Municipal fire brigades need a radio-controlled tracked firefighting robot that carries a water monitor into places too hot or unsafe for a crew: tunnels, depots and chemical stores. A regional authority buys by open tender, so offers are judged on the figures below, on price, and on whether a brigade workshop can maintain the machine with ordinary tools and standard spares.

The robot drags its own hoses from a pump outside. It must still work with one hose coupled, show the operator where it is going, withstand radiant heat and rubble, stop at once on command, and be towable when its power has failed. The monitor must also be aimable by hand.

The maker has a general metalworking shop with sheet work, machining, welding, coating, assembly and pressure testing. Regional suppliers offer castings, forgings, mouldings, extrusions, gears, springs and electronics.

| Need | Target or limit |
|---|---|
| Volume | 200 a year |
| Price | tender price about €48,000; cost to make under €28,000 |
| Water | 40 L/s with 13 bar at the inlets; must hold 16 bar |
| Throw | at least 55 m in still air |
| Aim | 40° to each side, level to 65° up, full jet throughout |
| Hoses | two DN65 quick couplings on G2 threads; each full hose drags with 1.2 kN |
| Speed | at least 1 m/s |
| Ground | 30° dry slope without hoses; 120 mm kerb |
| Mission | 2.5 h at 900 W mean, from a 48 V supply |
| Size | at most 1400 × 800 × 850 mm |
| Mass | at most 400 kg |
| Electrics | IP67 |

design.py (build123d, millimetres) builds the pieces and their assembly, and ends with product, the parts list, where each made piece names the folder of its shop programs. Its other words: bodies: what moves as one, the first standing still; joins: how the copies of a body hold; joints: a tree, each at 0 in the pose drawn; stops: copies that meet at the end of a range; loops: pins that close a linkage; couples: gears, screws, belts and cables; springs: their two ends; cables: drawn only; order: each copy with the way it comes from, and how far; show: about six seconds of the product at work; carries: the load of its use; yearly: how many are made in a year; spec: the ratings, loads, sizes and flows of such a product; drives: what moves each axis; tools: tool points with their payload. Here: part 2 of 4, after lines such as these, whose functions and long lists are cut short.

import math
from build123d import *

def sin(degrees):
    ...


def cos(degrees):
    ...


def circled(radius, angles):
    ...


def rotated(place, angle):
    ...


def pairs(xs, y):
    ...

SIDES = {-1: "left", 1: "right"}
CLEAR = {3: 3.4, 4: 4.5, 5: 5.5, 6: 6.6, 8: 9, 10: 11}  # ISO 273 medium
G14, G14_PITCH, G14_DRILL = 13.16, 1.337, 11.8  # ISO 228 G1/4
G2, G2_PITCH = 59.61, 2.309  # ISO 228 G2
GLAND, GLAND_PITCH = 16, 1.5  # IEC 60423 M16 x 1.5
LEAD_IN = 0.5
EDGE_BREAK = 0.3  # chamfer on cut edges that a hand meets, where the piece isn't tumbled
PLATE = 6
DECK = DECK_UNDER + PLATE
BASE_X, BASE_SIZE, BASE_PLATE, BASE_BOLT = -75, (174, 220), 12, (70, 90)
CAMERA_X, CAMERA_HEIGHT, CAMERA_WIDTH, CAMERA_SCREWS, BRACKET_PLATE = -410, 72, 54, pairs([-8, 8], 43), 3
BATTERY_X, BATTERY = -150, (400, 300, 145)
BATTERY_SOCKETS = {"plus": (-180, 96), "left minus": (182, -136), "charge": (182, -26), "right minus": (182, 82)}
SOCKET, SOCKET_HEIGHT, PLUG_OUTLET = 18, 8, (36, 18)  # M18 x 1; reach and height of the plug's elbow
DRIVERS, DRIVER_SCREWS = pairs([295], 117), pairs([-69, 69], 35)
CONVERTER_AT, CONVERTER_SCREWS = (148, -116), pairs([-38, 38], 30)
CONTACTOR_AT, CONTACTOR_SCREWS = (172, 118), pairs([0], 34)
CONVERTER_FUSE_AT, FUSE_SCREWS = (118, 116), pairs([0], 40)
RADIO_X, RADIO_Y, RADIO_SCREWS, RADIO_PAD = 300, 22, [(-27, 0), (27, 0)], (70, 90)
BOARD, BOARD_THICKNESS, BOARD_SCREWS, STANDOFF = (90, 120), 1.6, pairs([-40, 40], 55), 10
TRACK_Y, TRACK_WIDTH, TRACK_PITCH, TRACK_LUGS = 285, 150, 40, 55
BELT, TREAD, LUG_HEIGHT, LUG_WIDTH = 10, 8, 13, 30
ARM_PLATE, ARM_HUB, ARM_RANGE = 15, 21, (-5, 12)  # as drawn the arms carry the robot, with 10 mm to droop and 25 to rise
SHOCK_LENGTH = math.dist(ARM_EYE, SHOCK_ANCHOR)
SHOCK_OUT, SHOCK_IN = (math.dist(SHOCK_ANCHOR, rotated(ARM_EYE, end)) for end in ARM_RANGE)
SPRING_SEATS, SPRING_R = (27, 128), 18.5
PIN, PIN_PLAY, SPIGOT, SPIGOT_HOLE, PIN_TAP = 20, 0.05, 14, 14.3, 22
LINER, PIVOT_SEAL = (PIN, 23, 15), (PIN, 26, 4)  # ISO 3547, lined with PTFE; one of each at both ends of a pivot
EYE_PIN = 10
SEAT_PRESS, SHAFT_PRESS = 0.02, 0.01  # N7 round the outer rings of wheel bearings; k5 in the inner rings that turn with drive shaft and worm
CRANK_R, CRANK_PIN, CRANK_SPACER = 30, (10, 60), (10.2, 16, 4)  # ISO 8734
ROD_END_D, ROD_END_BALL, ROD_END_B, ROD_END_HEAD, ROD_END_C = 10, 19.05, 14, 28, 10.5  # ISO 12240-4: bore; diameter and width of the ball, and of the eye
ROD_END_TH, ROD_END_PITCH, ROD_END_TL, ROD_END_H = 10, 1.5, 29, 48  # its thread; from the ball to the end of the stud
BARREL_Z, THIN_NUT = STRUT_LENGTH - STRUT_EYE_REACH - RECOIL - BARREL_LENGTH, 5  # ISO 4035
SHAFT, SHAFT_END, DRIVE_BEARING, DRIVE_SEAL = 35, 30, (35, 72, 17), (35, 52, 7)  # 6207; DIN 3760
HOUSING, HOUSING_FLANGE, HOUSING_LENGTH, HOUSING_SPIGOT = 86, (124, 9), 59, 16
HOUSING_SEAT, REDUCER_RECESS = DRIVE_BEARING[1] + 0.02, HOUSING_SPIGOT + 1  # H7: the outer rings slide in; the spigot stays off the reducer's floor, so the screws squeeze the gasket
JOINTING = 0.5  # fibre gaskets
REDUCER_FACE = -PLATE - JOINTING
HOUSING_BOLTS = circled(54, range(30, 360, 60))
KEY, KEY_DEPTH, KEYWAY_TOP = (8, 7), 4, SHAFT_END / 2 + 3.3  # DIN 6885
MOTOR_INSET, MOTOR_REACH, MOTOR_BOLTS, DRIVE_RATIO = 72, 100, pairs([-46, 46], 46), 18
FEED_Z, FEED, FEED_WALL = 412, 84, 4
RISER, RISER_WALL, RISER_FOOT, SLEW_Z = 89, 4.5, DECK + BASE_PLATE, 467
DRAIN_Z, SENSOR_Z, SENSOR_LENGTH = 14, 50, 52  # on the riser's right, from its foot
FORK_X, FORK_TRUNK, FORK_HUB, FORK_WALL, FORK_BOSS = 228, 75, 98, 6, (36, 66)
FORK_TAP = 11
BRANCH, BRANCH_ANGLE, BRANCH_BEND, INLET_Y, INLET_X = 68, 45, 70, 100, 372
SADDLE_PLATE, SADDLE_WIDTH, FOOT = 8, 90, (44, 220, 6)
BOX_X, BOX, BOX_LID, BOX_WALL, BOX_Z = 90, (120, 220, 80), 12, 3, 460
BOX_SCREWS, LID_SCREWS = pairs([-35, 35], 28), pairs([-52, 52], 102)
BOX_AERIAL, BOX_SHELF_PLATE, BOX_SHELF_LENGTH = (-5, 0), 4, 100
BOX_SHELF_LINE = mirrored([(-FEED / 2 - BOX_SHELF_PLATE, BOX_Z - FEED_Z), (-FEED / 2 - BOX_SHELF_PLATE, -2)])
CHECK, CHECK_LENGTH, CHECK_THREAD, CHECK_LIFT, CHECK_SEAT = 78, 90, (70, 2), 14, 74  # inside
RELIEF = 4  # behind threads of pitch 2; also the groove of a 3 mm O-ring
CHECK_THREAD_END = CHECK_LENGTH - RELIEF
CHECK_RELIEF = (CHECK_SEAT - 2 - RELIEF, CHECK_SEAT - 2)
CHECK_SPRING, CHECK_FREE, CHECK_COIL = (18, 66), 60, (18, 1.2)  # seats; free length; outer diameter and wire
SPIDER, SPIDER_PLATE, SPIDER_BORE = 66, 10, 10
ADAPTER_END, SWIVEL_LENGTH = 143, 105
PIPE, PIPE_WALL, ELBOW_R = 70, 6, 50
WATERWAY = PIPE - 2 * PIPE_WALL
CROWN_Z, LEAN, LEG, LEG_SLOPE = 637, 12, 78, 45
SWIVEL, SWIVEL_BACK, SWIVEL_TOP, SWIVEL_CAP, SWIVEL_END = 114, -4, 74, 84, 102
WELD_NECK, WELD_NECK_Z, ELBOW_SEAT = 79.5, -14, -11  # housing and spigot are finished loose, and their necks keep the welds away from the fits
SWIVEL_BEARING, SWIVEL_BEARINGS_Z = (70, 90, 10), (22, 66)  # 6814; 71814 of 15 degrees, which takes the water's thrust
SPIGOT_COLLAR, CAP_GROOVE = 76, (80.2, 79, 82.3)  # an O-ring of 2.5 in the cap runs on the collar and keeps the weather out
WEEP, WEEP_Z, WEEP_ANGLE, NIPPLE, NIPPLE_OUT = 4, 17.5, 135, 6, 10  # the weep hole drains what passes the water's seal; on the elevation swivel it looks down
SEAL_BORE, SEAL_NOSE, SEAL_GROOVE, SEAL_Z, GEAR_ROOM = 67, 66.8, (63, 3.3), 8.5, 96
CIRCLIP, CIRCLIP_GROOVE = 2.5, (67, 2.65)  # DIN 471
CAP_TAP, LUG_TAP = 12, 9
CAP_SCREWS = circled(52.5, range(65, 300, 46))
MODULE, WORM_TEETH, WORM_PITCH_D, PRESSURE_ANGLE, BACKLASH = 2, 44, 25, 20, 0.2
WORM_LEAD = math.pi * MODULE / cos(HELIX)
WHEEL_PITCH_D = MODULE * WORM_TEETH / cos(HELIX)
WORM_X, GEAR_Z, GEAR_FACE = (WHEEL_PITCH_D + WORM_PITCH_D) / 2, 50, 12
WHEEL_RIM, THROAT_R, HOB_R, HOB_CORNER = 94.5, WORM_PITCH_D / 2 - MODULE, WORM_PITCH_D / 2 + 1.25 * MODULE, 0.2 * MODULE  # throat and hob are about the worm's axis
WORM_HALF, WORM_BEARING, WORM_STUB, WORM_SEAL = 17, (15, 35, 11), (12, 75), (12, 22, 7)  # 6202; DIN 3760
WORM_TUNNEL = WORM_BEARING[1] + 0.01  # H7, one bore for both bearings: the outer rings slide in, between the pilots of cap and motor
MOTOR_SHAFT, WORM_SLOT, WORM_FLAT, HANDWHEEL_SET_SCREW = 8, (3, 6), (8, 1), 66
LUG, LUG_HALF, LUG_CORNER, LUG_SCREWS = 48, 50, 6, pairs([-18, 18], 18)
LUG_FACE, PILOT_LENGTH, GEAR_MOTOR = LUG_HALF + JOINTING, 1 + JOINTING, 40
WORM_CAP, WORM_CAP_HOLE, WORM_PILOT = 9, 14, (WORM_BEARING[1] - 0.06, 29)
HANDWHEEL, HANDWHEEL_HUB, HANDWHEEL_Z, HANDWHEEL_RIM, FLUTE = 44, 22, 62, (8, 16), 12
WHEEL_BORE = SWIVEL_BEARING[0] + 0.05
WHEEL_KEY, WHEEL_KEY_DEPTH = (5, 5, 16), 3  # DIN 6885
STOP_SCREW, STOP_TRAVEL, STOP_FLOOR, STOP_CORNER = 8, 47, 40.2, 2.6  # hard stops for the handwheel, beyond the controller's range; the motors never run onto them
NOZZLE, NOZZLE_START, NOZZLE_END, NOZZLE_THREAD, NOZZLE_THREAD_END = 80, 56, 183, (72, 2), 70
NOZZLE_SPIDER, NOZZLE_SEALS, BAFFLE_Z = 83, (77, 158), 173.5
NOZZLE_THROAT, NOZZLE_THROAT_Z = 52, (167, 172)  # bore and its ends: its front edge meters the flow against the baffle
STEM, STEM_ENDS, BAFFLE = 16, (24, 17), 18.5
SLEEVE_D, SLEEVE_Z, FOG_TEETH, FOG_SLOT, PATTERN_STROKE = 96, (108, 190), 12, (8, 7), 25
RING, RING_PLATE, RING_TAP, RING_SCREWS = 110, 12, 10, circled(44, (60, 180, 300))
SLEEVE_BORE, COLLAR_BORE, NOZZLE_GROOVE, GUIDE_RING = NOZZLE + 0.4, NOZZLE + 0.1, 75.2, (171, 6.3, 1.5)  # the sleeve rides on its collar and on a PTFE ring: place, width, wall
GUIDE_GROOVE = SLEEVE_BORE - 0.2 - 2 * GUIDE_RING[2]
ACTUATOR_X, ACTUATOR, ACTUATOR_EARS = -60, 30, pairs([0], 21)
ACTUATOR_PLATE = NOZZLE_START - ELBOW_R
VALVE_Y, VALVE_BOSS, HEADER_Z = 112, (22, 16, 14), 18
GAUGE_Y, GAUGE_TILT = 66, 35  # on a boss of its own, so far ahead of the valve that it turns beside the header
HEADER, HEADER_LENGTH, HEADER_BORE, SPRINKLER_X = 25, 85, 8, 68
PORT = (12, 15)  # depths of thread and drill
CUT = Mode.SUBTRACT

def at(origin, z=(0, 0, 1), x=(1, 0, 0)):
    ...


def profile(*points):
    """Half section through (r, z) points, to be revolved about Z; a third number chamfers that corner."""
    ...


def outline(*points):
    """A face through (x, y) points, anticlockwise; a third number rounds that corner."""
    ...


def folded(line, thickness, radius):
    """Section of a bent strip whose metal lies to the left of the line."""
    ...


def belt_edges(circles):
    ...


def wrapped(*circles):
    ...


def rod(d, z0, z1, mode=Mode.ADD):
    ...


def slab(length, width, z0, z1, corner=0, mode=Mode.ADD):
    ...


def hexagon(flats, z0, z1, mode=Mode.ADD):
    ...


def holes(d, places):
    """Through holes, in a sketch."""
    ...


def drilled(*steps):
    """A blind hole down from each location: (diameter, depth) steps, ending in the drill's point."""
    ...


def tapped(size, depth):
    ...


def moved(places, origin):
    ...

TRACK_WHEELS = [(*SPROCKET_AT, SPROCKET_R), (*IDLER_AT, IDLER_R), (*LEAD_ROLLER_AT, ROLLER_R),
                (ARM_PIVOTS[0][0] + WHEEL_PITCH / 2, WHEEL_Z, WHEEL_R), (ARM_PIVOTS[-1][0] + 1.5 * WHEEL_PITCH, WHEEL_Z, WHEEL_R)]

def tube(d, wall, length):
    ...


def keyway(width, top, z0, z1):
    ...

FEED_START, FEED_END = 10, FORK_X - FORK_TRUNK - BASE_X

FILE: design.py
def make_feed_pipe():
    with BuildPart() as pipe:
        with Locations(at((FEED_START, 0, 0), (1, 0, 0), (0, 1, 0))):
            add(tube(FEED, FEED_WALL, FEED_END - FEED_START))
        rod(RISER, -FEED, FEED, CUT)  # notched to sit on the riser
    return pipe.part


def fork_body(trunk, hub, branch, beyond=0):
    """The fork's outside, or with the inner diameters its waterway."""
    straight = (INLET_Y - BRANCH_BEND * (1 - cos(BRANCH_ANGLE))) / sin(BRANCH_ANGLE)
    knee = (straight * cos(BRANCH_ANGLE), straight * sin(BRANCH_ANGLE))
    with BuildPart() as body:
        Sphere(hub / 2, rotation=(0, 90, 0))
        with Locations(at((0, 0, 0), (-1, 0, 0), (0, 0, 1))):
            rod(trunk, 5, FORK_TRUNK + beyond)
        for side in SIDES:
            way = Vector(cos(BRANCH_ANGLE), side * sin(BRANCH_ANGLE))
            with BuildLine() as path:
                leg = Line(way * 12, (knee[0], side * knee[1]))
                bend = JernArc(leg @ 1, way, BRANCH_BEND, -side * BRANCH_ANGLE)
                Line(bend @ 1, (INLET_X - FORK_X + beyond, side * INLET_Y))
            with BuildSketch(Plane(way * 12, x_dir=(side * way.Y, -side * way.X, 0), z_dir=way)):
                Circle(branch / 2)
            sweep(path=path.line)
    return body.part


def fork_outside(beyond=0):
    with BuildPart() as outside:
        add(fork_body(FEED, FORK_HUB, BRANCH, beyond))
        revolve(profile((0, 30), (FORK_BOSS[0] / 2 + 2, 30), (FORK_BOSS[0] / 2, FORK_BOSS[1]), (0, FORK_BOSS[1])))  # carries the warning unit
        fillet(min((edge for edge in outside.edges().filter_by(GeomType.CIRCLE) if edge.radius < FORK_BOSS[0] * 0.6), key=lambda edge: edge.center().Z), 3)
    return outside.part


def fork_inside(beyond=0):
    return fork_body(FEED - 2 * FORK_WALL, FORK_HUB - 2 * FORK_WALL - 2, BRANCH - 2 * FORK_WALL, beyond)


def make_inlet_fork():
    with BuildPart() as fork:
        add(fork_outside())
        add(fork_inside(1), mode=CUT)
        with Locations((0, 0, FORK_BOSS[1])):
            tapped(8, FORK_TAP)
    return fork.part


def make_saddle():
    foot, x = DECK + FOOT[2] - FEED_Z, SADDLE_WIDTH / 2
    with BuildPart() as saddle:
        with BuildSketch():
            add(outline((-x - 8, foot), (x + 8, foot), (x, -18), (-x, -18)))
            holes(FEED, [(0, 0)])
        extrude(amount=SADDLE_PLATE)
    return saddle.part


def make_saddle_foot():
    with BuildPart() as foot:
        with BuildSketch():
            RectangleRounded(*FOOT[:2], 10)
            holes(CLEAR[10], pairs([0], BASE_BOLT[1]))
        extrude(amount=FOOT[2])
    return foot.part


def make_box_shelf():
    """A channel astride the feed pipe."""
    top = BOX_Z - FEED_Z
    with BuildPart() as shelf:
        extrude(Plane.XZ * folded(BOX_SHELF_LINE, BOX_SHELF_PLATE, BOX_SHELF_PLATE), BOX_SHELF_LENGTH / 2, both=True)
        with Locations(*[(y, x) for x, y in BOX_SCREWS]):
            rod(4, top - BOX_SHELF_PLATE, top, CUT)
    return shelf.part


def make_check_body():
    r, thread, seat = CHECK / 2, CHECK_THREAD[0] / 2, CHECK_SPRING[0] - SPIDER_PLATE
    bore, room, (z0, z1) = BRANCH / 2 - FORK_WALL, SPIDER / 2 + 0.2, CHECK_RELIEF
    with BuildPart() as body:
        revolve(profile((bore, 0, 1.5), (r + 2, 0, 3), (r + 2, 10, 1), (r, 10), (r, CHECK_LENGTH, LEAD_IN), (thread + 0.9, CHECK_LENGTH, LEAD_IN), (thread + 0.9, CHECK_THREAD_END),
                        (thread, CHECK_THREAD_END), (thread, z1), (thread + 0.3, z1), (thread + 0.3, z0), (room, z0), (room, seat), (bore, seat)))
    return body.part


def make_spider():
    """Three arms hold a stem in the middle of the waterway."""
    with BuildPart() as spider:
        with BuildSketch() as star:
            Circle(11)
            with PolarLocations(SPIDER / 4, 3):
                Rectangle(SPIDER / 2 + 2, 7)
            Circle(SPIDER / 2, mode=Mode.INTERSECT)
            fillet([v for v in star.vertices() if math.hypot(v.X, v.Y) < 12], 4)
            holes(SPIDER_BORE, [(0, 0)])
        extrude(amount=SPIDER_PLATE)
    return spider.part


def make_poppet():
    """Shuts the inlet that has no hose."""
    stem, shoulder = SPIDER_BORE / 2 - 0.1, CHECK_SPRING[0] + CHECK_LIFT
    with BuildPart() as poppet:
        revolve(profile((0, 6), (stem, 6, 1), (stem, shoulder), (7, shoulder), (7, CHECK_SPRING[1]), (25.5, CHECK_SPRING[1], 1), (25.5, CHECK_SEAT - 1), (21.5, CHECK_SEAT + 3), (0, CHECK_SEAT + 3)))
    return poppet.part


def make_check_spring():
    return tube(*CHECK_COIL, CHECK_SPRING[1] - CHECK_SPRING[0])


SPANNER_HOLE, SPANNER_HOLES = (6, 6), [at((side * CHECK / 2, 0, CHECK_LENGTH + 11), (side, 0, 0), (0, 1, 0)) for side in SIDES]  # for a pin spanner


def make_inlet_adapter():
    """Holds the poppet's seat, and takes the hose swivel on G2."""
    thread, end = CHECK_THREAD[0] / 2, ADAPTER_END + 20
    with BuildPart() as adapter:
        revolve(profile((22.5, CHECK_SEAT, 2), (thread, CHECK_SEAT, 1.5), (thread, CHECK_THREAD_END), (thread - 1.5, CHECK_THREAD_END), (thread - 1.5, CHECK_LENGTH), (CHECK / 2, CHECK_LENGTH, LEAD_IN),
                        (CHECK / 2, ADAPTER_END - 28, 3), (34, ADAPTER_END - 28), (34, ADAPTER_END, LEAD_IN), (28, ADAPTER_END), (28, ADAPTER_END + 5), (G2 / 2, ADAPTER_END + 5),
                        (G2 / 2, end, 1.8), (24.5, end, 0.5), (24.5, 125), (22.5, 95)))
        with Locations(*SPANNER_HOLES):
            drilled(SPANNER_HOLE)
    return adapter.part


# ---------------------------------------------------------------- monitor

def elbow_body(d, beyond=0):
    """A quarter bend about Z, from the +x axis to the +y axis."""
    with BuildPart() as body:
        with BuildSketch(Plane.XZ):
            with Locations((ELBOW_R, 0)):
                Circle(d / 2)
        revolve(revolution_arc=90)
        if beyond:
            with Locations(at((ELBOW_R, 0, 0), (0, -1, 0)), at((0, ELBOW_R, 0), (-1, 0, 0), (0, 1, 0))):
                rod(d, 0, beyond)
    return body.part


def make_elbow():
    with BuildPart() as elbow:
        add(elbow_body(PIPE))
        add(elbow_body(WATERWAY, 1), mode=CUT)
    return elbow.part


NECK = (CROWN_Z - SLEW_Z - SWIVEL_END) / cos(LEAN) - ELBOW_R


def make_neck():
    """Mitred at its foot, so that the loop leans back."""
    with BuildPart() as neck:
        with Locations((0, 0, -PIPE / 2)):
            add(tube(PIPE, PIPE_WALL, NECK + PIPE / 2))
        split(bisect_by=Plane((0, 0, 0), z_dir=(-sin(LEAN), 0, cos(LEAN))))
    return neck.part


CROWN_LENGTH = SWIVEL_END - ELBOW_SEAT
CROWN_PORTS = [at((0, 0, y - ELBOW_R), (cos(tilt), sin(tilt), 0), (-sin(tilt), cos(tilt), 0)) * Pos(0, 0, PIPE / 2) for y, tilt in ((VALVE_Y, 0), (GAUGE_Y, GAUGE_TILT))]


def make_crown_tube():
    with BuildPart() as crown:
        add(tube(PIPE, PIPE_WALL, CROWN_LENGTH))
        with Locations(*CROWN_PORTS):
            rod(VALVE_BOSS[1], -PIPE / 2, 0, CUT)
    return crown.part


def make_leg_tube():
    return tube(PIPE, PIPE_WALL, LEG)


def housing_outside(stock=0):
    """stock: what the casting carries on the faces that are machined."""
    neck, end, back = WELD_NECK / 2 + stock, WELD_NECK_Z - stock, SWIVEL_BACK - stock
    with BuildPart() as outside:
        revolve(profile((0, end), (neck, end), (neck, back), (48 - stock / 2, back), (SWIVEL / 2, 14), (SWIVEL / 2, SWIVEL_TOP + stock), (0, SWIVEL_TOP + stock)))
        with BuildSketch(Plane.XZ):
            x0, x1, z0 = WORM_X - LUG / 2, WORM_X + LUG / 2, GEAR_Z - LUG / 2
            add(outline((x0, z0), (x1, z0, LUG_CORNER), (x1, SWIVEL_TOP, LUG_CORNER), (x0, SWIVEL_TOP)))
        extrude(amount=LUG_HALF + stock, both=True)
    return outside.part


def housing_blank():
    seal, seat, room, socket = SEAL_BORE / 2, SWIVEL_BEARING[1] / 2, GEAR_ROOM / 2, PIPE / 2 + 0.9
    floor, shelf = SWIVEL_BEARINGS_Z[0], SWIVEL_BEARINGS_Z[0] + SWIVEL_BEARING[2]
    with BuildPart() as blank:
        add(housing_outside())
        revolve(profile((0, WELD_NECK_Z), (socket, WELD_NECK_Z), (socket, ELBOW_SEAT), (30, ELBOW_SEAT), (30, 4), (seal, 4), (seal, 15, 1), (43, 15), (43, floor), (seat, floor),
                        (seat, shelf, LEAD_IN), (room, shelf), (room, SWIVEL_TOP), (0, SWIVEL_TOP)), mode=CUT)
    return blank.part


LUG_ENDS = [at((WORM_X, side * LUG_HALF, GEAR_Z), (0, side, 0)) for side in SIDES]
STOP_SEAT = at((-SWIVEL / 2, 0, GEAR_Z), (-1, 0, 0), (0, 1, 0))
WEEP_SEAT = Rot(0, 0, WEEP_ANGLE) * at((SWIVEL / 2, 0, WEEP_Z), (1, 0, 0), (0, 1, 0))
NIPPLE_SEAT = Pos(WORM_X + NIPPLE_OUT, 0, SWIVEL_TOP)


def make_swivel_housing():
    with BuildPart() as housing:
        add(housing_blank())
        with Locations(*LUG_ENDS):
            rod(WORM_TUNNEL, -LUG_HALF, 0, CUT)
            with Locations(*LUG_SCREWS):
                tapped(4, LUG_TAP)
        with Locations(*[(x, y, SWIVEL_TOP) for x, y in CAP_SCREWS]):
            tapped(5, CAP_TAP)
        with Locations(STOP_SEAT):
            rod(STOP_SCREW, -SWIVEL / 4, 0, CUT)
        with Locations(WEEP_SEAT):
            rod(WEEP, -SWIVEL / 4, 0, CUT)
        with Locations(NIPPLE_SEAT):
            rod(NIPPLE, -LUG / 2, 0, CUT)
    return housing.part


WHEEL_KEY_Z = sum(SWIVEL_BEARINGS_Z) / 2 + SWIVEL_BEARING[2] / 2


def seal_nose(z):
    """A nose for the 67 bore with its O-ring groove, going toward +z."""
    r, root = SEAL_NOSE / 2, SEAL_GROOVE[0] / 2
    return [(r, z), (root, z), (root, z + SEAL_GROOVE[1]), (r, z + SEAL_GROOVE[1])]


def spigot_blank(stock=0):
    """stock: what is left on the bearings' seat for grinding."""
    r, nose, collar = SWIVEL_BEARING[0] / 2 + stock, SEAL_NOSE / 2, SPIGOT_COLLAR / 2
    groove, shoulder, clip = CIRCLIP_GROOVE[0] / 2, SWIVEL_BEARINGS_Z[1] + SWIVEL_BEARING[2], (SWIVEL_BEARINGS_Z[0] - CIRCLIP_GROOVE[1], SWIVEL_BEARINGS_Z[0])
    with BuildPart() as blank:
        revolve(profile((WATERWAY / 2, 5, 1), (nose, 5, 1), *seal_nose(SEAL_Z), (nose, 16), (r, 16, LEAD_IN + stock), (r, clip[0]), (groove, clip[0]), (groove, clip[1]), (r, clip[1]),
                        (r, shoulder), (collar, shoulder, LEAD_IN), (collar, SWIVEL_CAP, LEAD_IN), (PIPE / 2, SWIVEL_CAP), (PIPE / 2, SWIVEL_END, LEAD_IN), (WATERWAY / 2, SWIVEL_END)))
    return blank.part


def make_swivel_spigot():
    with BuildPart() as spigot:
        add(spigot_blank())
        with BuildSketch(Plane.YZ.offset(SWIVEL_BEARING[0] / 2 - WHEEL_KEY_DEPTH)):
            with Locations((0, WHEEL_KEY_Z)):
                SlotOverall(WHEEL_KEY[2], WHEEL_KEY[0], rotation=90)
        extrude(amount=WHEEL_KEY[1], mode=CUT)
    return spigot.part


def make_swivel_cap():
    """Holds the outer bearing, and through it the water's thrust."""
    seat, foot, lip, register = SWIVEL_BEARING[1] / 2, SWIVEL_BEARINGS_Z[1] + 0.5, SWIVEL_BEARINGS_Z[1] + SWIVEL_BEARING[2], GEAR_ROOM / 2 - 0.06
    under, bore, groove, (_, z0, z1) = SWIVEL_TOP + JOINTING, SPIGOT_COLLAR / 2 + 0.2, CAP_GROOVE[0] / 2, CAP_GROOVE
    with BuildPart() as cap:
        revolve(profile((seat, foot, LEAD_IN), (register, foot, LEAD_IN), (register, under), (SWIVEL / 2, under), (SWIVEL / 2, SWIVEL_CAP, LEAD_IN), (bore, SWIVEL_CAP, LEAD_IN),
                        (bore, z1), (groove, z1), (groove, z0), (bore, z0), (bore, lip + 1), (42, lip + 1), (42, lip), (seat, lip)))
        with Locations(*CAP_SCREWS):
            rod(CLEAR[5], under, SWIVEL_CAP, CUT)
    return cap.part


def make_cap_gasket():
    with BuildPart() as gasket:
        with BuildSketch():
            Circle(SWIVEL / 2)
            holes(GEAR_ROOM + 0.4, [(0, 0)])
            holes(CLEAR[5], CAP_SCREWS)
        extrude(amount=JOINTING)
    return gasket.part


def make_lug_gasket():
    """Under the worm's cap, and under its motor."""
    with BuildPart() as gasket:
        with BuildSketch():
            RectangleRounded(LUG, LUG, LUG_CORNER)
            holes(WORM_BEARING[1] + 0.4, [(0, 0)])
            holes(CLEAR[4], LUG_SCREWS)
        extrude(amount=JOINTING)
    return gasket.part


def worm_wheel_blank():
    bore, hub, tip, bevel = WHEEL_BORE / 2, 40, WHEEL_RIM / 2, 0.8
    z0, z1 = SWIVEL_BEARINGS_Z[0] + SWIVEL_BEARING[2] - GEAR_Z, SWIVEL_BEARINGS_Z[1] - GEAR_Z
    with BuildPart() as blank:
        revolve(profile((bore, z0, LEAD_IN), (hub, z0), (hub, -GEAR_FACE / 2), (tip, -GEAR_FACE / 2, bevel), (tip, GEAR_FACE / 2, bevel), (hub, GEAR_FACE / 2), (hub, z1), (bore, z1, LEAD_IN)))
    return blank.part


def wheel_gap(z):
    """The gap on +x that the worm's thread rolls out of the wheel at height z."""
    pitch, rise, flank = WHEEL_PITCH_D / 2, WORM_LEAD / 2 / math.pi, math.tan(math.radians(PRESSURE_ANGLE))
    root, tip = WORM_X - math.sqrt(HOB_R ** 2 - z ** 2), min(WHEEL_RIM / 2, WORM_X - math.sqrt(THROAT_R ** 2 - z ** 2))

    def thread(x, side):
        """y and slope of the thread's flank, x from the wheel's axis."""
        r = math.hypot(WORM_X - x, z)
        half = WORM_LEAD / 4 + BACKLASH / 2 - (r - WORM_PITCH_D / 2) * flank
        return rise * math.asin(z / r) + side * half, rise * z / r ** 2 + side * flank * (WORM_X - x) / r

    def touch(x, side):
        """The wheel meets that point when its normal passes through the pitch point."""
        y, slope = thread(x, side)
        there = (pitch - x) / slope
        return (*rotated((x, there), math.degrees((y - there) / pitch)), z)

    down, up = ([(root, thread(root, side)[0], z)] + [touch(x, side) for x in (root + HOB_CORNER, (root + tip) / 2, tip)] for side in SIDES)
    return Wire([Edge.make_line(up[0], down[0]), Edge.make_line(*down[:2]), Edge.make_three_point_arc(*down[1:]),
                 Edge.make_line(down[3], up[3]), Edge.make_three_point_arc(*up[:0:-1]), Edge.make_line(up[1], up[0])])


def stop_gap():
    """Where the worm wheel's rim is cut away, opposite the worm: the stop screw meets its two ends."""
    apex, reach = STOP_SCREW / 2 / sin(STOP_TRAVEL), SWIVEL / 2
    x, y = apex - reach * cos(STOP_TRAVEL), reach * sin(STOP_TRAVEL)
    with BuildSketch() as gap:
        add(outline((apex, 0), (x, y), (-reach, y), (-reach, -y), (x, -y)))
        Circle(STOP_FLOOR, mode=CUT)
        fillet(gap.vertices().sort_by(Axis.X)[-2:], STOP_CORNER)
    return gap.sketch.face()


def make_worm_wheel():
    """Throated: its teeth wrap the worm, and bear on it across their whole face."""
    gap = Solid.make_loft([wheel_gap(k * (GEAR_FACE + 0.4) / 4) for k in range(-2, 3)])
    with BuildPart() as wheel:
        add(worm_wheel_blank())
        Torus(WORM_X, THROAT_R, mode=CUT)
        with PolarLocations(0, WORM_TEETH):
            add(gap, mode=CUT)
        extrude(stop_gap(), GEAR_FACE, both=True, mode=CUT)
        keyway(WHEEL_KEY[0], WHEEL_KEYWAY_TOP, -LUG / 2, LUG / 2)
    return wheel.part


WHEEL_KEYWAY_TOP = SWIVEL_BEARING[0] / 2 + 2.3
WORM_TIP, WORM_ROOT = WORM_PITCH_D / 2 + MODULE, WORM_PITCH_D / 2 - 1.2 * MODULE
WORM_GROOVE = WORM_LEAD / 2 - 2 * 1.2 * MODULE * math.tan(math.radians(PRESSURE_ANGLE))  # width at the root


def worm_blank(stock=0):
    """stock: what is left on journals and stub for grinding."""
    journal, stub, end, neck = (WORM_BEARING[0] + SHAFT_PRESS) / 2 + stock, WORM_STUB[0] / 2 - 0.02 + stock, LUG_HALF - 1, 8.5
    shoulder = end - WORM_BEARING[2]
    with BuildPart() as blank:
        revolve(profile((0, -end), (journal, -end, LEAD_IN + stock), (journal, -shoulder), (neck, -shoulder), (neck, -WORM_HALF - 2), (WORM_TIP, -WORM_HALF + 1.5), (WORM_TIP, WORM_HALF - 1.5),
                        (neck, WORM_HALF + 2), (neck, shoulder), (journal, shoulder), (journal, end, LEAD_IN + stock), (stub, end), (stub, WORM_STUB[1], LEAD_IN + stock), (0, WORM_STUB[1])))
        with Locations(at((0, 0, -end), (0, 0, -1))):
            drilled((MOTOR_SHAFT, 21), (MOTOR_SHAFT - 0.2, 22))  # takes the gear motor's shaft
    return blank.part


def make_worm():
    """One start, right-handed; a groove lies on +x at z = 0."""
    top = WORM_GROOVE / 2 + (WORM_TIP + 0.3 - WORM_ROOT) * math.tan(math.radians(PRESSURE_ANGLE))
    groove = profile((WORM_ROOT, -WORM_GROOVE / 2), (WORM_TIP + 0.3, -top), (WORM_TIP + 0.3, top), (WORM_ROOT, WORM_GROOVE / 2))
    turn = Solid.sweep(groove, Wire([Edge.make_helix(WORM_LEAD, WORM_LEAD, WORM_PITCH_D / 2)]), is_frenet=True)
    with BuildPart() as worm:
        add(Rot(0, 0, 90) * worm_blank())
        for k in range(-4, 4):
            add(Pos(0, 0, k * WORM_LEAD) * turn, mode=CUT, clean=False)
        slab(WORM_TUNNEL, WORM_SLOT[0], -LUG_HALF, 1 - LUG_HALF + WORM_SLOT[1], mode=CUT)  # for the cross pin of the motor's shaft
        with Locations((WORM_STUB[0] / 2, 0, HANDWHEEL_SET_SCREW)):
            Box(2 * WORM_FLAT[1], WORM_STUB[0], WORM_FLAT[0], mode=CUT)  # flat for the handwheel's set screw
    return worm.part


def make_worm_cap():
    with BuildPart() as cap:
        slab(LUG, LUG, 0, WORM_CAP, LUG_CORNER)
        rod(WORM_PILOT[0], -PILOT_LENGTH, 0)
        rod(WORM_PILOT[1], -PILOT_LENGTH, 0, CUT)
        rod(WORM_CAP_HOLE, 0, WORM_CAP, CUT)
        rod(WORM_SEAL[1], WORM_CAP - WORM_SEAL[2], WORM_CAP, CUT)
        with Locations(*LUG_SCREWS):
            rod(CLEAR[4], 0, WORM_CAP, CUT)
    return cap.part


HANDWHEEL_FLUTES = circled(HANDWHEEL / 2 + 3, range(0, 360, 45))


def handwheel_blank():
    back, front = HANDWHEEL_RIM
    with BuildPart() as blank:
        revolve(profile((WORM_STUB[0] / 2, 0, LEAD_IN), (HANDWHEEL_HUB / 2, 0, LEAD_IN), (HANDWHEEL_HUB / 2, back), (HANDWHEEL / 2, back, 1), (HANDWHEEL / 2, front, 1.5), (WORM_STUB[0] / 2, front, LEAD_IN)))
    return blank.part


def make_handwheel():
    with BuildPart() as wheel:
        add(handwheel_blank())
        with Locations(*HANDWHEEL_FLUTES):
            rod(FLUTE, *HANDWHEEL_RIM, CUT)
        with Locations(at((0, 0, HANDWHEEL_SET_SCREW - HANDWHEEL_Z), (1, 0, 0), (0, 1, 0))):
            rod(4, 0, 12, CUT)
    return wheel.part


def make_valve_boss():
    (d, spigot, height) = VALVE_BOSS
    with BuildPart() as boss:
        revolve(profile((4, -PIPE_WALL), (spigot / 2 - 0.1, -PIPE_WALL, LEAD_IN), (spigot / 2 - 0.1, 0), (d / 2, 0), (d / 2, height, LEAD_IN), (G14 / 2, height), (G14 / 2, height - 11),
                        (G14_DRILL / 2, height - 11), (G14_DRILL / 2, height - 14), (4, height - 14.7)))
    return boss.part


HEADER_PORTS = [at((0, 0, 0), (-1, 0, 0), (0, 1, 0)), at((SPRINKLER_X, 0, HEADER / 2))]


def make_spray_header():
    """Leads from the lever valve to the sprinkler, each on G1/4."""
    with BuildPart() as header:
        with Locations((HEADER_LENGTH / 2, 0)):
            Box(HEADER_LENGTH, HEADER, HEADER)
        with Locations(*HEADER_PORTS):
            drilled((G14, PORT[0]), (G14_DRILL, PORT[1]))
        with Locations(HEADER_PORTS[0]):
            drilled((HEADER_BORE, SPRINKLER_X))
    return header.part

def make_outlet_nipple():
    thread, nose = NOZZLE_THREAD[0] / 2, SEAL_NOSE / 2
    with BuildPart() as nipple:
        revolve(profile((WATERWAY / 2, ELBOW_R), (NOZZLE / 2, ELBOW_R, LEAD_IN), (NOZZLE / 2, NOZZLE_START, EDGE_BREAK), (thread - 1.6, NOZZLE_START), (thread - 1.6, NOZZLE_START + RELIEF),
                        (thread, NOZZLE_START + RELIEF), (thread, NOZZLE_THREAD_END, 1.5), (nose, NOZZLE_THREAD_END), *seal_nose(NOZZLE_SEALS[0]), (nose, NOZZLE_SPIDER, 0.8), (WATERWAY / 2, NOZZLE_SPIDER)))
    return nipple.part


def make_actuator_bracket():
    with BuildPart() as bracket:
        with BuildSketch():
            add(outline((ACTUATOR_X - 21, -29, 18), (-20, -29), (-20, 29), (ACTUATOR_X - 21, 29, 18)))
            holes(NOZZLE, [(0, 0)])
            holes(ACTUATOR + 0.5, [(ACTUATOR_X, 0)])
            holes(4, moved(ACTUATOR_EARS, (ACTUATOR_X, 0)))
        extrude(amount=ACTUATOR_PLATE)
    return bracket.part


def make_nozzle_body():
    r, thread, groove, relief = NOZZLE / 2 - 0.08, NOZZLE_THREAD[0] / 2, NOZZLE_SEALS[1], NOZZLE_THREAD_END + RELIEF
    grooves = [corner for d, z, width in ((NOZZLE_GROOVE, groove, RELIEF), (GUIDE_GROOVE, *GUIDE_RING[:2])) for corner in ((r, z), (d / 2, z), (d / 2, z + width), (r, z + width))]
    with BuildPart() as body:
        revolve(profile((thread, NOZZLE_START), (r, NOZZLE_START, LEAD_IN), *grooves, (r, NOZZLE_END, 1), (38, NOZZLE_END), (38, NOZZLE_END - 1.3),
                        *[(NOZZLE_THROAT / 2, z) for z in NOZZLE_THROAT_Z[::-1]], (WATERWAY / 2, 132), (WATERWAY / 2, NOZZLE_SPIDER + SPIDER_PLATE), (SEAL_BORE / 2, NOZZLE_SPIDER + SPIDER_PLATE), (SEAL_BORE / 2, relief, 1),
                        (thread + 0.3, relief), (thread + 0.3, NOZZLE_THREAD_END), (thread, NOZZLE_THREAD_END)))
    return body.part


def make_baffle_stem():
    foot = NOZZLE_SPIDER + SPIDER_PLATE
    with BuildPart() as stem:
        revolve(profile((0, foot - STEM_ENDS[0]), (5, foot - STEM_ENDS[0], 1), (5, foot - 3), (3.8, foot - 3), (3.8, foot), (STEM / 2, foot), (STEM / 2, BAFFLE_Z), (3.8, BAFFLE_Z), (3.8, BAFFLE_Z + 3), (5, BAFFLE_Z + 3),
                        (5, BAFFLE_Z + STEM_ENDS[1], 1), (0, BAFFLE_Z + STEM_ENDS[1])))
    return stem.part


def make_baffle():
    """Leaves a ring-shaped gap that passes as much as a smooth 36 mm bore, and throws the water out at 60 degrees."""
    with BuildPart() as baffle:
        revolve(profile((5, BAFFLE_Z), (STEM / 2, BAFFLE_Z), (32, BAFFLE_Z + 24 * math.tan(math.radians(30))), (32, BAFFLE_Z + BAFFLE, 1), (5, BAFFLE_Z + BAFFLE)))
    return baffle.part


def sleeve_blank():
    r, bore, (back, front) = SLEEVE_D / 2, SLEEVE_BORE / 2, SLEEVE_Z
    with BuildPart() as blank:
        revolve(profile((bore, back, 1), (r, back), (r, front - 22), (r + 2, front - 20), (r + 2, front, 1.5), (bore + 4, front), (bore, front - 10)))
    return blank.part


def make_pattern_sleeve():
    """Drawn back, its teeth break the water into fog; pushed out, it gathers a jet."""
    with BuildPart() as sleeve:
        add(sleeve_blank())
        with PolarLocations(SLEEVE_D / 2 - 2, FOG_TEETH):
            slab(16, FOG_SLOT[0], SLEEVE_Z[1] - FOG_SLOT[1], SLEEVE_Z[1], mode=CUT)
        with Locations(*[at((x, y, SLEEVE_Z[0]), (0, 0, -1)) for x, y in RING_SCREWS]):
            tapped(4, RING_TAP)
    return sleeve.part


def make_sleeve_collar():
    """Its bore is the sleeve's rear bearing."""
    with BuildPart() as collar:
        with BuildSketch():
            add(wrapped((0, 0, RING / 2), (ACTUATOR_X, 0, 12)))
            holes(COLLAR_BORE, [(0, 0)])
            holes(CLEAR[4], RING_SCREWS)
            holes(CLEAR[6], [(ACTUATOR_X, 0)])
        extrude(amount=RING_PLATE)
    return collar.part


# ---------------------------------------------------------------- bought parts

def make_track():
    """Rubber belt on aramid cords, with staggered tread bars and one row of drive lugs."""
    grown = lambda by: [(x, z, r + by) for x, z, r in TRACK_WHEELS]
    edges = belt_edges(grown(BELT / 2))
    pitch = sum(edge.length for edge in edges) / TRACK_LUGS

    def stations(phase):
        for k in range(TRACK_LUGS):
            s = (k + phase) * pitch
            for edge in edges:
                if s <= edge.length:
                    way = edge % (s / edge.length)
                    yield Location(edge @ (s / edge.length), (0, 0, math.degrees(math.atan2(way.Y, way.X))))
                    break
                s -= edge.length

    with BuildPart() as track:
        with BuildSketch():
            add(wrapped(*grown(BELT)))
            add(wrapped(*TRACK_WHEELS), mode=CUT)
        extrude(amount=TRACK_WIDTH / 2, both=True)
        with BuildSketch():
            with Locations(*stations(0)):
                add(outline((-13, BELT / 2 - 2), (13, BELT / 2 - 2), (7, BELT / 2 + LUG_HEIGHT, 3), (-7, BELT / 2 + LUG_HEIGHT, 3)))
        extrude(amount=LUG_WIDTH / 2, both=True)
        for phase, z in ((0, -TRACK_WIDTH / 2), (0.5, 2)):
            with BuildSketch(Plane.XY.offset(z)):
                with Locations(*stations(phase)):
                    add(outline((-9, -BELT / 2 - TREAD), (9, -BELT / 2 - TREAD), (13, -2), (-13, -2)))
                add(wrapped(*grown(BELT + TREAD)), mode=Mode.INTERSECT)
            extrude(amount=TRACK_WIDTH / 2 - 2)
    return track.part


def ring_land(size):
    return size[0] / 2 + 0.16 * (size[1] - size[0])


def raceway(size, r):
    """Where the balls hold the two rings together."""
    middle = size[2] / 2
    return [(r, middle - 1.5), (r - 1.2, middle), (r, middle + 1.5)]


def make_inner_ring(size):
    r = ring_land(size)
    with BuildPart() as ring:
        revolve(profile((size[0] / 2, 0, LEAD_IN), (r, 0), *raceway(size, r), (r, size[2]), (size[0] / 2, size[2], LEAD_IN)))
    return ring.part


def make_outer_ring(size):
    """With balls and seals."""
    r, land, width = ring_land(size) + 0.05, size[1] / 2 - 0.16 * (size[1] - size[0]), size[2]
    with BuildPart() as ring:
        revolve(profile((r, 0.4), (land, 0.4), (land, 0), (size[1] / 2, 0, LEAD_IN), (size[1] / 2, width, LEAD_IN), (land, width), (land, width - 0.4), (r, width - 0.4), *raceway(size, r)[::-1]))
    return ring.part


def make_ring(bore, outside, thickness):
    return tube(outside, (outside - bore) / 2, thickness)


def make_o_ring(bore, cord):
    with BuildPart() as ring:
        Torus((bore + cord) / 2, cord / 2)
    return ring.part


def make_shaft_seal(size):
    r, outside, width = size[0] / 2, size[1] / 2, size[2]
    with BuildPart() as seal:
        revolve(profile((r, 0.3), (r + 1.5, 0), (outside, 0, 0.6), (outside, width, 0.6), (outside - 2, width), (outside - 2, 2), (r + 2.2, 2), (r + 2.2, 6.6), (r + 1.6, 6.6), (r, 5), (r + 1.3, 2), (r, 0.8)))
    return seal.part


def make_pivot_liner():
    bore, outside, length = LINER
    with BuildPart() as liner:
        revolve(profile((bore / 2, 0, 0.3), (outside / 2, 0, LEAD_IN), (outside / 2, length, LEAD_IN), (bore / 2, length, 0.3)))
    return liner.part


def make_pivot_seal():
    """Its lip looks toward +z."""
    r, outside, width = (PIN - PIN_PLAY) / 2, PIVOT_SEAL[1] / 2, PIVOT_SEAL[2]
    with BuildPart() as seal:
        revolve(profile((r + 0.7, 0), (outside, 0, 0.4), (outside, width), (outside - 1, width), (outside - 1, 1.2), (r + 1.4, 1.2), (r + 0.8, width - 0.3), (r, width - 0.6)))
    return seal.part


def make_crank_pin():
    """m6, pressed to the floor of its reamed hole; the guard stands 1 mm over its end through the whole swing."""
    d, length = CRANK_PIN[0] + SHAFT_PRESS, CRANK_PIN[1]
    with BuildPart() as pin:
        revolve(profile((0, 0), (d / 2, 0, LEAD_IN), (d / 2, length, LEAD_IN), (0, length)))
    return pin.part


def make_rod_end_body():
    with BuildPart() as body:
        with Locations(Location((0, 0, 0), (90, 0, 0))):
            Cylinder(ROD_END_HEAD / 2, ROD_END_C)
        fillet(body.edges().filter_by(GeomType.CIRCLE), ROD_END_C * 0.15)
        with BuildSketch(Plane.XZ):  # half of the neck and stud, turned about z
            with BuildLine():
                Polyline((0, -ROD_END_BALL / 4 - ROD_END_HEAD / 4), (ROD_END_TH * 0.58, -ROD_END_BALL / 4 - ROD_END_HEAD / 4), (ROD_END_TH * 0.56, -ROD_END_HEAD / 2 - ROD_END_PITCH), (ROD_END_TH / 2, ROD_END_TL - ROD_END_H), (ROD_END_TH / 2, ROD_END_PITCH - ROD_END_H), (ROD_END_TH / 2 - ROD_END_PITCH * 0.7, -ROD_END_H), (0, -ROD_END_H), close=True)
            make_face()
        revolve(axis=Axis.Z)
        with Locations(Location((0, ROD_END_C / 2, 0), (90, 0, 0)), Location((0, -ROD_END_C / 2, 0), (90, 0, 0))):
            Cylinder(ROD_END_BALL * 0.35 + ROD_END_HEAD * 0.15, ROD_END_C * 0.1, mode=Mode.SUBTRACT)  # the race lies a little below the eye's faces
        Sphere(ROD_END_BALL / 2 + 0.03, mode=Mode.SUBTRACT)
    return body.part


def make_rod_end_ball():
    with BuildPart() as ball:
        Sphere(ROD_END_BALL / 2)
        Box(ROD_END_BALL, ROD_END_B, ROD_END_BALL, mode=Mode.INTERSECT)
        with Locations(Location((0, 0, 0), (90, 0, 0))):
            Cylinder(ROD_END_D / 2, ROD_END_B, mode=Mode.SUBTRACT)
    return ball.part


def make_guide_ring():
    """Split, so that it springs into its groove."""
    _, width, wall = GUIDE_RING
    with BuildPart() as ring:
        add(make_ring(GUIDE_GROOVE, GUIDE_GROOVE + 2 * wall, width - 0.1))
        with Locations((0, NOZZLE / 2)):
            slab(2, 4 * wall, 0, width, mode=CUT)
    return ring.part


def make_grease_nipple():
    with BuildPart() as nipple:
        revolve(profile(*shank(NIPPLE, 5.5), (3, 3), (2.45, 4.4), (2.45, 5.8), (3.25, 6.8), (3.25, 7.9), (1.6, 10.5), (0, 10.5)))
        hexagon(7, 0, 3)
    return nipple.part


def make_circlip(groove, thickness, back, lug):
    inner = groove / 2
    with BuildPart() as clip:
        with BuildSketch():
            with Locations((0, 0.2 * back)):
                Circle(inner + 0.8 * back)
            with Locations((0, 1 - inner - lug / 2)):
                Rectangle(2.4 * lug, lug + 2)
            holes(groove, [(0, 0)])
            with Locations((0, -inner)):
                Rectangle(lug, 3 * lug, mode=CUT)
            holes(0.4 * lug, [(side * 0.85 * lug, -inner - 0.55 * lug) for side in SIDES])
        extrude(amount=thickness)
    return clip.part


def make_bore_circlip(groove, thickness, back, lug):
    outer = groove / 2
    with BuildPart() as clip:
        with BuildSketch():
            Circle(outer)
            holes(groove - 1.6 * back, [(0, -0.2 * back)])
            with Locations((0, 2 - outer + lug / 2)):
                Rectangle(2.6 * lug, lug - 2)
            with Locations((0, -outer)):
                Rectangle(1.2 * lug, 3 * lug, mode=CUT)
            holes(0.4 * lug, [(side * 0.95 * lug, 0.65 * lug - outer) for side in SIDES])
        extrude(amount=thickness)
    return clip.part


def make_key(width, height, length):
    with BuildPart() as key:
        with BuildSketch():
            SlotOverall(length, width)
        extrude(amount=height)
    return key.part


CAP_HEADS = {3: (5.5, 2.5), 4: (7, 3), 5: (8.5, 4), 6: (10, 5), 8: (13, 6), 10: (16, 8)}  # ISO 4762: head, key
BUTTON_HEADS = {3: (5.7, 2), 4: (7.6, 2.5), 5: (9.5, 3), 6: (10.5, 4), 8: (14, 5), 10: (17.5, 6)}  # ISO 7380
NUTS = {8: (13, 6.8), 10: (16, 8.4)}  # ISO 4032: flats, height


def shank(size, length):
    return [(0, -length), (size / 2, -length, min(0.12 * size, 0.6)), (size / 2, 0)]


def make_cap_screw(size, length):
    head, key = CAP_HEADS[size]
    with BuildPart() as screw:
        revolve(profile(*shank(size, length), (head / 2, 0), (head / 2, size, size / 10), (0, size)))
        hexagon(key, 0.45 * size, size, CUT)
    return screw.part


def make_button_screw(size, length, flange=0):
    (head, key), height = BUTTON_HEADS[size], 0.55 * size
    rim = [(flange / 2, 0), (flange / 2, 0.3 * height), (0.47 * head, 0.35 * height)] if flange else [(head / 2, 0), (head / 2, 0.15 * height), (0.45 * head, 0.4 * height)]
    with BuildPart() as screw:
        revolve(profile(*shank(size, length), *rim, (0.35 * head, 0.76 * height), (0.22 * head, height), (0, height)))
        hexagon(key, 0.3 * height, height, CUT)
    return screw.part


def make_set_screw(size, length):
    with BuildPart() as screw:
        revolve(profile((0, -length), (size / 2, -length, 0.15 * size), (size / 2, 0), (0, 0)))
        hexagon(size / 2, -size / 2, 0, CUT)
    return screw.part


def make_lock_nut(size):
    flats, height = NUTS[size]
    with BuildPart() as nut:
        hexagon(flats, 0, height)
        revolve(profile((0, height), (0.47 * flats, height), (0.4 * flats, height + 0.3 * size), (0, height + 0.3 * size)))
        rod(size, 0, 2 * height, CUT)
    return nut.part


def make_thin_nut():
    with BuildPart() as nut:
        hexagon(NUTS[10][0], 0, THIN_NUT)
        rod(10, 0, THIN_NUT, CUT)
    return nut.part


def make_shoulder_screw():
    with BuildPart() as screw:
        revolve(profile((0, -38), (4, -38, 0.6), (4, -25), (EYE_PIN / 2 - 0.02, -25), (EYE_PIN / 2 - 0.02, 0), (8, 0), (8, 7, 0.7), (0, 7)))
        hexagon(5, 3, 7, CUT)
    return screw.part


def make_eye_bolt():
    with BuildPart() as bolt:
        revolve(profile(*shank(10, 17), (12.5, 0), (12.5, 3.6), (2.8, 8), (0, 8)))
        with Locations(Location((0, 0, 22.5), (90, 0, 0))):
            Torus(17.5, 4.95)
    return bolt.part


def make_standoff():
    with BuildPart() as standoff:
        hexagon(5.5, 0, STANDOFF)
        rod(3, -6, 0)
        rod(3, STANDOFF - 7, STANDOFF, CUT)
    return standoff.part


def make_shock_body():
    """From its eye at the origin along z."""
    with BuildPart() as body:
        revolve(profile((0, 12), (7, 12), (7, 18), (13, 22), (SPRING_R, 22, 1), (SPRING_R, SPRING_SEATS[0]), (10, SPRING_SEATS[0]), (10, 95, 1), (5.03, 95), (5.03, 90), (8.03, 90), (8.03, 40), (0, 40)))
        with Locations(at((0, 0, 0), (0, 1, 0))):
            rod(30, -ARM_PLATE / 2, ARM_PLATE / 2)
            rod(PIN, -ARM_PLATE / 2, ARM_PLATE / 2, CUT)
    return body.part


def make_shock_rod():
    """With piston, bump rubber, spring seat and clevis."""
    seat, piston, bump = SPRING_SEATS[1], 90 + SHOCK_LENGTH - SHOCK_OUT, 95 + SHOCK_LENGTH - SHOCK_IN
    with BuildPart() as rod_:
        revolve(profile((0, piston - 8), (8, piston - 8), (8, piston), (5, piston), (5, bump), (9, bump), (10, seat), (SPRING_R, seat), (SPRING_R, seat + 4, 1), (0, seat + 4)))
        with BuildSketch(Plane.XZ):
            add(outline((-10, seat + 3), (10, seat + 3), (10, SHOCK_LENGTH + 10, 9), (-10, SHOCK_LENGTH + 10, 9)))
            holes(EYE_PIN, [(0, SHOCK_LENGTH)])
        extrude(amount=12.5, both=True)
        slab(22, ARM_PLATE + 0.4, SHOCK_LENGTH - 25, SHOCK_LENGTH + 10, mode=CUT)
    return rod_.part


def make_shock_spring():
    """Wire 8, 240 N/mm, 107 long when free: 190 N at the bogie's pin at full droop, 570 N as drawn, 1800 N at full bump."""
    length, wire, turns = SPRING_SEATS[1] - SPRING_SEATS[0], 8, 8
    with BuildPart() as spring:
        with BuildLine() as coil:
            Helix((length - wire) / turns, length - wire, SPRING_R - wire / 2, center=(0, 0, wire / 2))
        with BuildSketch(Plane(coil.line @ 0, z_dir=coil.line % 0)):
            Circle(wire / 2)
        sweep(is_frenet=True)
    return spring.part


def reducer_output_shape(play=0):
    with BuildPart() as shape:
        rod(45 + play / 5, -120 - play, -REDUCER_RECESS - 1 + play)
        rod(100 + 2 * play, 21 - MOTOR_INSET - play, 35 - MOTOR_INSET + play)
    return shape.part


def reducer_input_shape(play=0):
    with BuildPart() as shape:
        rod(40 + play / 5, 6 - play, 74 + play)
    return shape.part


MOTOR_FACE = at((-MOTOR_REACH, 0, -MOTOR_INSET), (1, 0, 0), (0, 0, -1))


def make_reducer_case():
    """About the output's axis, from the hull's outer face."""
    with BuildPart() as case:
        rod(HOUSING_FLANGE[0], -25, REDUCER_FACE)
        rod(116, -MOTOR_INSET - 55, -25)
        with Locations(MOTOR_FACE):
            slab(110, 110, 0, MOTOR_REACH, 10)
            rod(95, 0, 5, CUT)
            rod(30, 0, 6, CUT)
            add(reducer_input_shape(0.5), mode=CUT)
            with Locations(*MOTOR_BOLTS):
                rod(8, 0, 18, CUT)
        rod(HOUSING, -REDUCER_RECESS, 0, CUT)
        rod(52, -REDUCER_RECESS - 1, 0, CUT)
        add(reducer_output_shape(0.5), mode=CUT)
        with Locations(*HOUSING_BOLTS):
            rod(8, REDUCER_FACE - 18, 0, CUT)
    return case.part


def make_reducer_output():
    with BuildPart() as output:
        add(reducer_output_shape())
        rod(SHAFT_END, -120, 0, CUT)
        keyway(KEY[0], KEYWAY_TOP, -120, 0)
    return output.part


def make_reducer_input():
    with BuildPart() as pinion:
        add(reducer_input_shape())
        rod(19, 0, 42, CUT)
        keyway(6, 12.3, 0, 42)
    return pinion.part


def make_drive_stator():
    """From its flange back along -z; the plug is on +x."""
    with BuildPart() as stator:
        slab(110, 110, -12, 0, 10)
        rod(95, 0, 4)
        rod(106, -170, -12)
        with PolarLocations(53, 24, 7.5):
            slab(8, 5, -150, -30, mode=CUT)  # cooling ribs
        with Locations(at((45, 0, -77), (1, 0, 0), (0, 1, 0))):
            slab(36, 36, 0, 12, 4)
            rod(22, 12, 18)
        rod(61, -141, -29, CUT)
        rod(25.06, -170, 4, CUT)
        with Locations(*MOTOR_BOLTS):
            rod(CLEAR[8], -12, 0, CUT)
    return stator.part


def make_drive_rotor():
    with BuildPart() as rotor:
        rod(25, -226, 2)
        rod(60, -140, -30)
        rod(19, 2, 40)
        with Locations((9, 0)):
            slab(6, 6, 8, 38)  # key
    return rotor.part


def make_drive_brake():
    with BuildPart() as brake:
        revolve(profile((12.6, -213), (51.5, -213, 2), (51.5, -184), (48, -184), (48, -176), (51.5, -176), (51.5, -170), (12.6, -170)))
    return brake.part


def make_drive_encoder():
    with BuildPart() as encoder:
        revolve(profile((0, -233), (30, -233, 2), (30, -213), (12.6, -213), (12.6, -227), (0, -227)))
    return encoder.part


def make_gear_motor():
    """From its flange back along -z."""
    r = GEAR_MOTOR / 2
    seams = [corner for z in (-94, -42) for corner in ((r, z), (r - 0.5, z), (r - 0.5, z + 1), (r, z + 1))]
    with BuildPart() as motor:
        slab(LUG, LUG, -5, 0, LUG_CORNER)
        revolve(profile((0, -110), (r, -110, 2), *seams, (r, 0), (0, 0)))
        add(make_ring(*WORM_PILOT[::-1], PILOT_LENGTH))
        rod(8.06, -8, 0, CUT)
        rod(12.06, -7.55, -2.95, CUT)
        with Locations(*LUG_SCREWS):
            rod(CLEAR[4], -5, 0, CUT)
        with Locations(at((0, 2 - r, -101), (0, -1, 0))):
            hexagon(11, 0, 8)  # cable gland
    return motor.part


def make_gear_motor_shaft():
    with BuildPart() as shaft:
        rod(12, -7.5, -3)
        rod(7.98, -3, 20)
        with Locations(at((0, 0, 5.5), (1, 0, 0), (0, 1, 0))):
            rod(WORM_SLOT[0] - 0.04, -7, 7)  # cross pin
    return shaft.part


def make_actuator_body():
    with BuildPart() as body:
        revolve(profile((0, 5), (ACTUATOR / 2, 5, 2), (ACTUATOR / 2, 88, 2), (5.03, 88), (5.03, 54 + PATTERN_STROKE + 5), (7.03, 54 + PATTERN_STROKE + 5), (7.03, 54), (0, 54)))
        with BuildSketch(Plane.XY.offset(NOZZLE_START)):
            SlotCenterToCenter(2 * ACTUATOR_EARS[1][1], 14, rotation=90)
            holes(20, [(0, 0)])
            holes(CLEAR[4], ACTUATOR_EARS)
        extrude(amount=4)
    return body.part


def make_actuator_rod():
    end = SLEEVE_Z[0] - RING_PLATE
    with BuildPart() as rod_:
        revolve(profile((0, 54), (7, 54), (7, 59), (5, 59), (5, end), (3, end), (3, end - 14), (0, end - 14)))
    return rod_.part


def make_hose_swivel():
    """Lets a twisted hose turn; under a ribbed rubber guard."""
    ribs = [corner for z in (8, 34, 60, 82) for corner in ((33, z), (37, z, 2), (37, z + 15, 2), (33, z + 15))]
    with BuildPart() as swivel:
        revolve(profile((G2 / 2, 0), (33, 0), *ribs, (33, SWIVEL_LENGTH), (G2 / 2, SWIVEL_LENGTH), (G2 / 2, SWIVEL_LENGTH + 20, 1.5), (24.5, SWIVEL_LENGTH + 20), (24.5, 20), (G2 / 2, 20)))
    return swivel.part


def make_coupling():
    """DN65 quick coupling."""
    with BuildPart() as coupling:
        revolve(profile((G2 / 2, 0), (35, 0, 1.5), (35, 45), (40, 52), (40, 74), (43, 74, 1), (43, 92, 2), (37, 92), (37, 104, 2), (31, 104), (31, 70), (24.5, 55), (24.5, 20), (G2 / 2, 20)))
        with PolarLocations(40, 3, 90):
            slab(8, 20, 86, 106, 2)  # claws
        with PolarLocations(35, 6):
            slab(5, 6, 4, 40, 1)  # spanner ribs
    return coupling.part


def make_coupling_ring():
    with BuildPart() as ring:
        revolve(profile((40, 54), (47, 54, 3), (47, 74, 2), (40, 74)))
    return ring.part


def make_lever_valve():
    """An angle valve: in from below, out toward +x."""
    with BuildPart() as valve:
        rod(G14, -10, 0)
        hexagon(19, 0, 5)
        rod(22, 5, HEADER_Z + 11)
        with Locations(at((0, 0, HEADER_Z), (1, 0, 0), (0, 1, 0))):
            rod(18, 0, 18)
            rod(G14, 18, 28)
            rod(8, 0, 28, CUT)
        rod(8, -10, HEADER_Z - 6, CUT)
        rod(14.04, HEADER_Z - 6, HEADER_Z + 7, CUT)
        rod(8.04, HEADER_Z, HEADER_Z + 11, CUT)
    return valve.part


def make_valve_lever():
    top = HEADER_Z + 11
    with BuildPart() as lever:
        rod(14, HEADER_Z - 6, HEADER_Z + 7)
        rod(8, HEADER_Z + 7, top + 10)
        with Locations((-40, 0)):
            slab(94, 14, top + 3, top + 8, 6)
        rod(8, HEADER_Z - 6, HEADER_Z + 4.5, CUT)
        with Locations(at((0, 0, HEADER_Z), (1, 0, 0), (0, 1, 0))):
            rod(7.5, 0, 8, CUT)
    return lever.part


GAUGE_DIAL = at((0, 22, 38), (0, -1, 0))


def gauge_case():
    with BuildPart() as case:
        revolve(profile((0, 8), (24.5, 8, 2), (24.5, 35.5, 1), (22.5, 35.5), (22.5, 32), (0, 32)))
        with PolarLocations(18.5, 11, -45, 270, endpoint=True):
            slab(5, 1, 31.6, 32, mode=CUT)
        rod(3, 26, 32, CUT)
    return case.part


def make_gauge():
    with BuildPart() as gauge:
        rod(G14, -10, 0)
        hexagon(14, 0, 8)
        rod(12, 8, 16)
        rod(3, -10, 0, CUT)
        with Locations(GAUGE_DIAL):
            add(gauge_case())
    return gauge.part


def make_gauge_pointer():
    with BuildPart() as pointer:
        rod(3, 26, 32)
        rod(7, 32, 34)
        with Locations((0, 6)):
            slab(1.6, 24, 33, 34)
    return pointer.part


def make_sprinkler():
    """Open sprinkler: a jet strikes the deflector and falls as a curtain round the robot."""
    with BuildPart() as sprinkler:
        rod(G14, -10, 0)
        hexagon(17, 0, 6)
        with Locations((-6.5, 0), (6.5, 0)):
            slab(3, 5, 6, 22)
        revolve(profile((0, 14), (4, 22), (33, 22), (33, 24), (8, 26), (3.5, 29), (3.5, 50, 1), (0, 50)))
        rod(6, -10, 6, CUT)
    return sprinkler.part


def make_drain_plug():
    with BuildPart() as plug:
        revolve(profile(*shank(G14, 8), (9, 0), (9, 3, 0.5), (0, 3)))
        hexagon(6, -2, 3, CUT)
    return plug.part


def make_battery():
    with BuildPart() as battery:
        slab(*BATTERY[:2], 0, BATTERY[2], 8)
        with Locations(*BATTERY_SOCKETS.values()):
            rod(SOCKET, BATTERY[2], BATTERY[2] + SOCKET_HEIGHT)
    return battery.part


def make_battery_plug():
    """Its cable leaves toward +x."""
    reach, height = PLUG_OUTLET
    with BuildPart() as plug:
        revolve(profile((SOCKET / 2, 0), (12, 0, 1), (12, 10), (10, 10), (10, height + 9, 2), (0, height + 9), (0, SOCKET_HEIGHT + 1), (SOCKET / 2, SOCKET_HEIGHT + 1)))
        with Locations(at((0, 0, height), (1, 0, 0), (0, 1, 0))):
            rod(14, 0, reach)
    return plug.part


def module(length, width, height, flange, screws, fins=0):
    """A potted or cased unit on a mounting flange."""
    with BuildPart() as unit:
        slab(length, width, 0, height, 3)
        slab(*flange, 0, 3, 3)
        if fins:
            with Locations((0, 0, height)):
                with GridLocations(0, width / (fins + 1), 1, fins):
                    slab(length, 4, -8, 0, mode=CUT)
        with Locations(*screws):
            rod(CLEAR[4], 0, 3, CUT)
    return unit.part


def make_motor_driver():
    return module(126, 88, 44, (150, 88), DRIVER_SCREWS, 9)


def make_converter():
    return module(64, 76, 32, (88, 76), CONVERTER_SCREWS, 7)


def make_contactor():
    return module(46, 56, 52, (46, 80), CONTACTOR_SCREWS)


def make_fuse_holder():
    return module(28, 68, 34, (28, 92), FUSE_SCREWS)


def make_radio():
    return module(44, 38, 24, (64, 38), RADIO_SCREWS)


def make_gland(bore):
    with BuildPart() as gland:
        rod(GLAND, -6, 0)
        hexagon(18, 0, 5)
        rod(15, 5, 7)
        hexagon(18, 7, 16)
        revolve(profile((0, 16), (8.8, 16), (6, 21), (0, 21)))
        rod(bore, -6, 21, CUT)
    return gland.part


def make_vent(thread, flats, height):
    """A membrane under a hood with side windows."""
    with BuildPart() as vent:
        revolve(profile(*shank(thread, PLATE), (flats / 2 - 0.5, 0), (flats / 2 - 0.5, height, 1.5), (0, height)))
        hexagon(flats, 0, 4)
        rod(thread - 6, -PLATE, 4, CUT)
        with PolarLocations(flats / 2, 6):
            slab(6, flats / 4, 5, height - 3, mode=CUT)
    return vent.part


def make_pressure_sensor():
    with BuildPart() as sensor:
        revolve(profile(*shank(G14, 10), (9, 0), (9, SENSOR_LENGTH - 10, 1.5), (5, SENSOR_LENGTH - 10), (4, SENSOR_LENGTH), (0, SENSOR_LENGTH)))
        hexagon(19, 0, 8)
        rod(3, -10, 0, CUT)
    return sensor.part


def make_aerial(length, d):
    with BuildPart() as aerial:
        revolve(profile((0, -6), (GLAND / 2, -6), (GLAND / 2, 0), (10, 0), (10, 6), (7, 10), (7, 24), (d / 2, 32), (d / 2, length, d / 4), (0, length)))
    return aerial.part


def make_lamp():
    """On its base; it shines toward -x."""
    with BuildPart() as lamp:
        rod(GLAND, -6, 0)
        hexagon(27, 0, 4)
        with Locations((-3, 0)):
            slab(18, 20, 4, 34, 3)
        with Locations(at((-4, 0, 50), (-1, 0, 0), (0, 1, 0))):
            slab(56, 54, 10, 44, 12)
            slab(46, 44, 0, 10, 10)
            with GridLocations(8, 0, 5, 1):
                slab(3.5, 30, 0, 8, mode=CUT)  # cooling ribs
            slab(48, 46, 41, 44, 9, CUT)
    return lamp.part


def make_lens(length, width, corner):
    with BuildPart() as lens:
        slab(length, width, 0, 3, corner)
    return lens.part


def make_camera():
    """About its pivot; it looks along z, with +x up."""
    with BuildPart() as camera:
        revolve(profile((0, -14), (24, -14, 4), (24, 76), (20, 76), (20, 73), (0, 73)))
        with BuildSketch(Plane.XY.offset(-4)):  # sun shade
            Circle(26.5)
            Circle(23, mode=CUT)
            with Locations((-22, 0)):
                Rectangle(56, 60, mode=CUT)
        extrude(amount=92)
        with Locations(*[at((0, side * CAMERA_WIDTH / 2, 0), (0, side, 0)) for side in SIDES]):
            rod(14, -8, 0)
            rod(5, -9, 0, CUT)
    return camera.part


def make_camera_window():
    with BuildPart() as window:
        rod(40, 73, 75)
    return window.part


def make_warning_unit():
    """Sounder and flashing lamp; it faces +x."""
    with BuildPart() as unit:
        rod(8, -9, 0)
        rod(24, 0, 12)
        with Locations(at((-12, 0, 38), (1, 0, 0), (0, 1, 0))):
            slab(56, 54, 0, 46, 12)
            slab(48, 46, 43, 46, 9, CUT)
    return unit.part
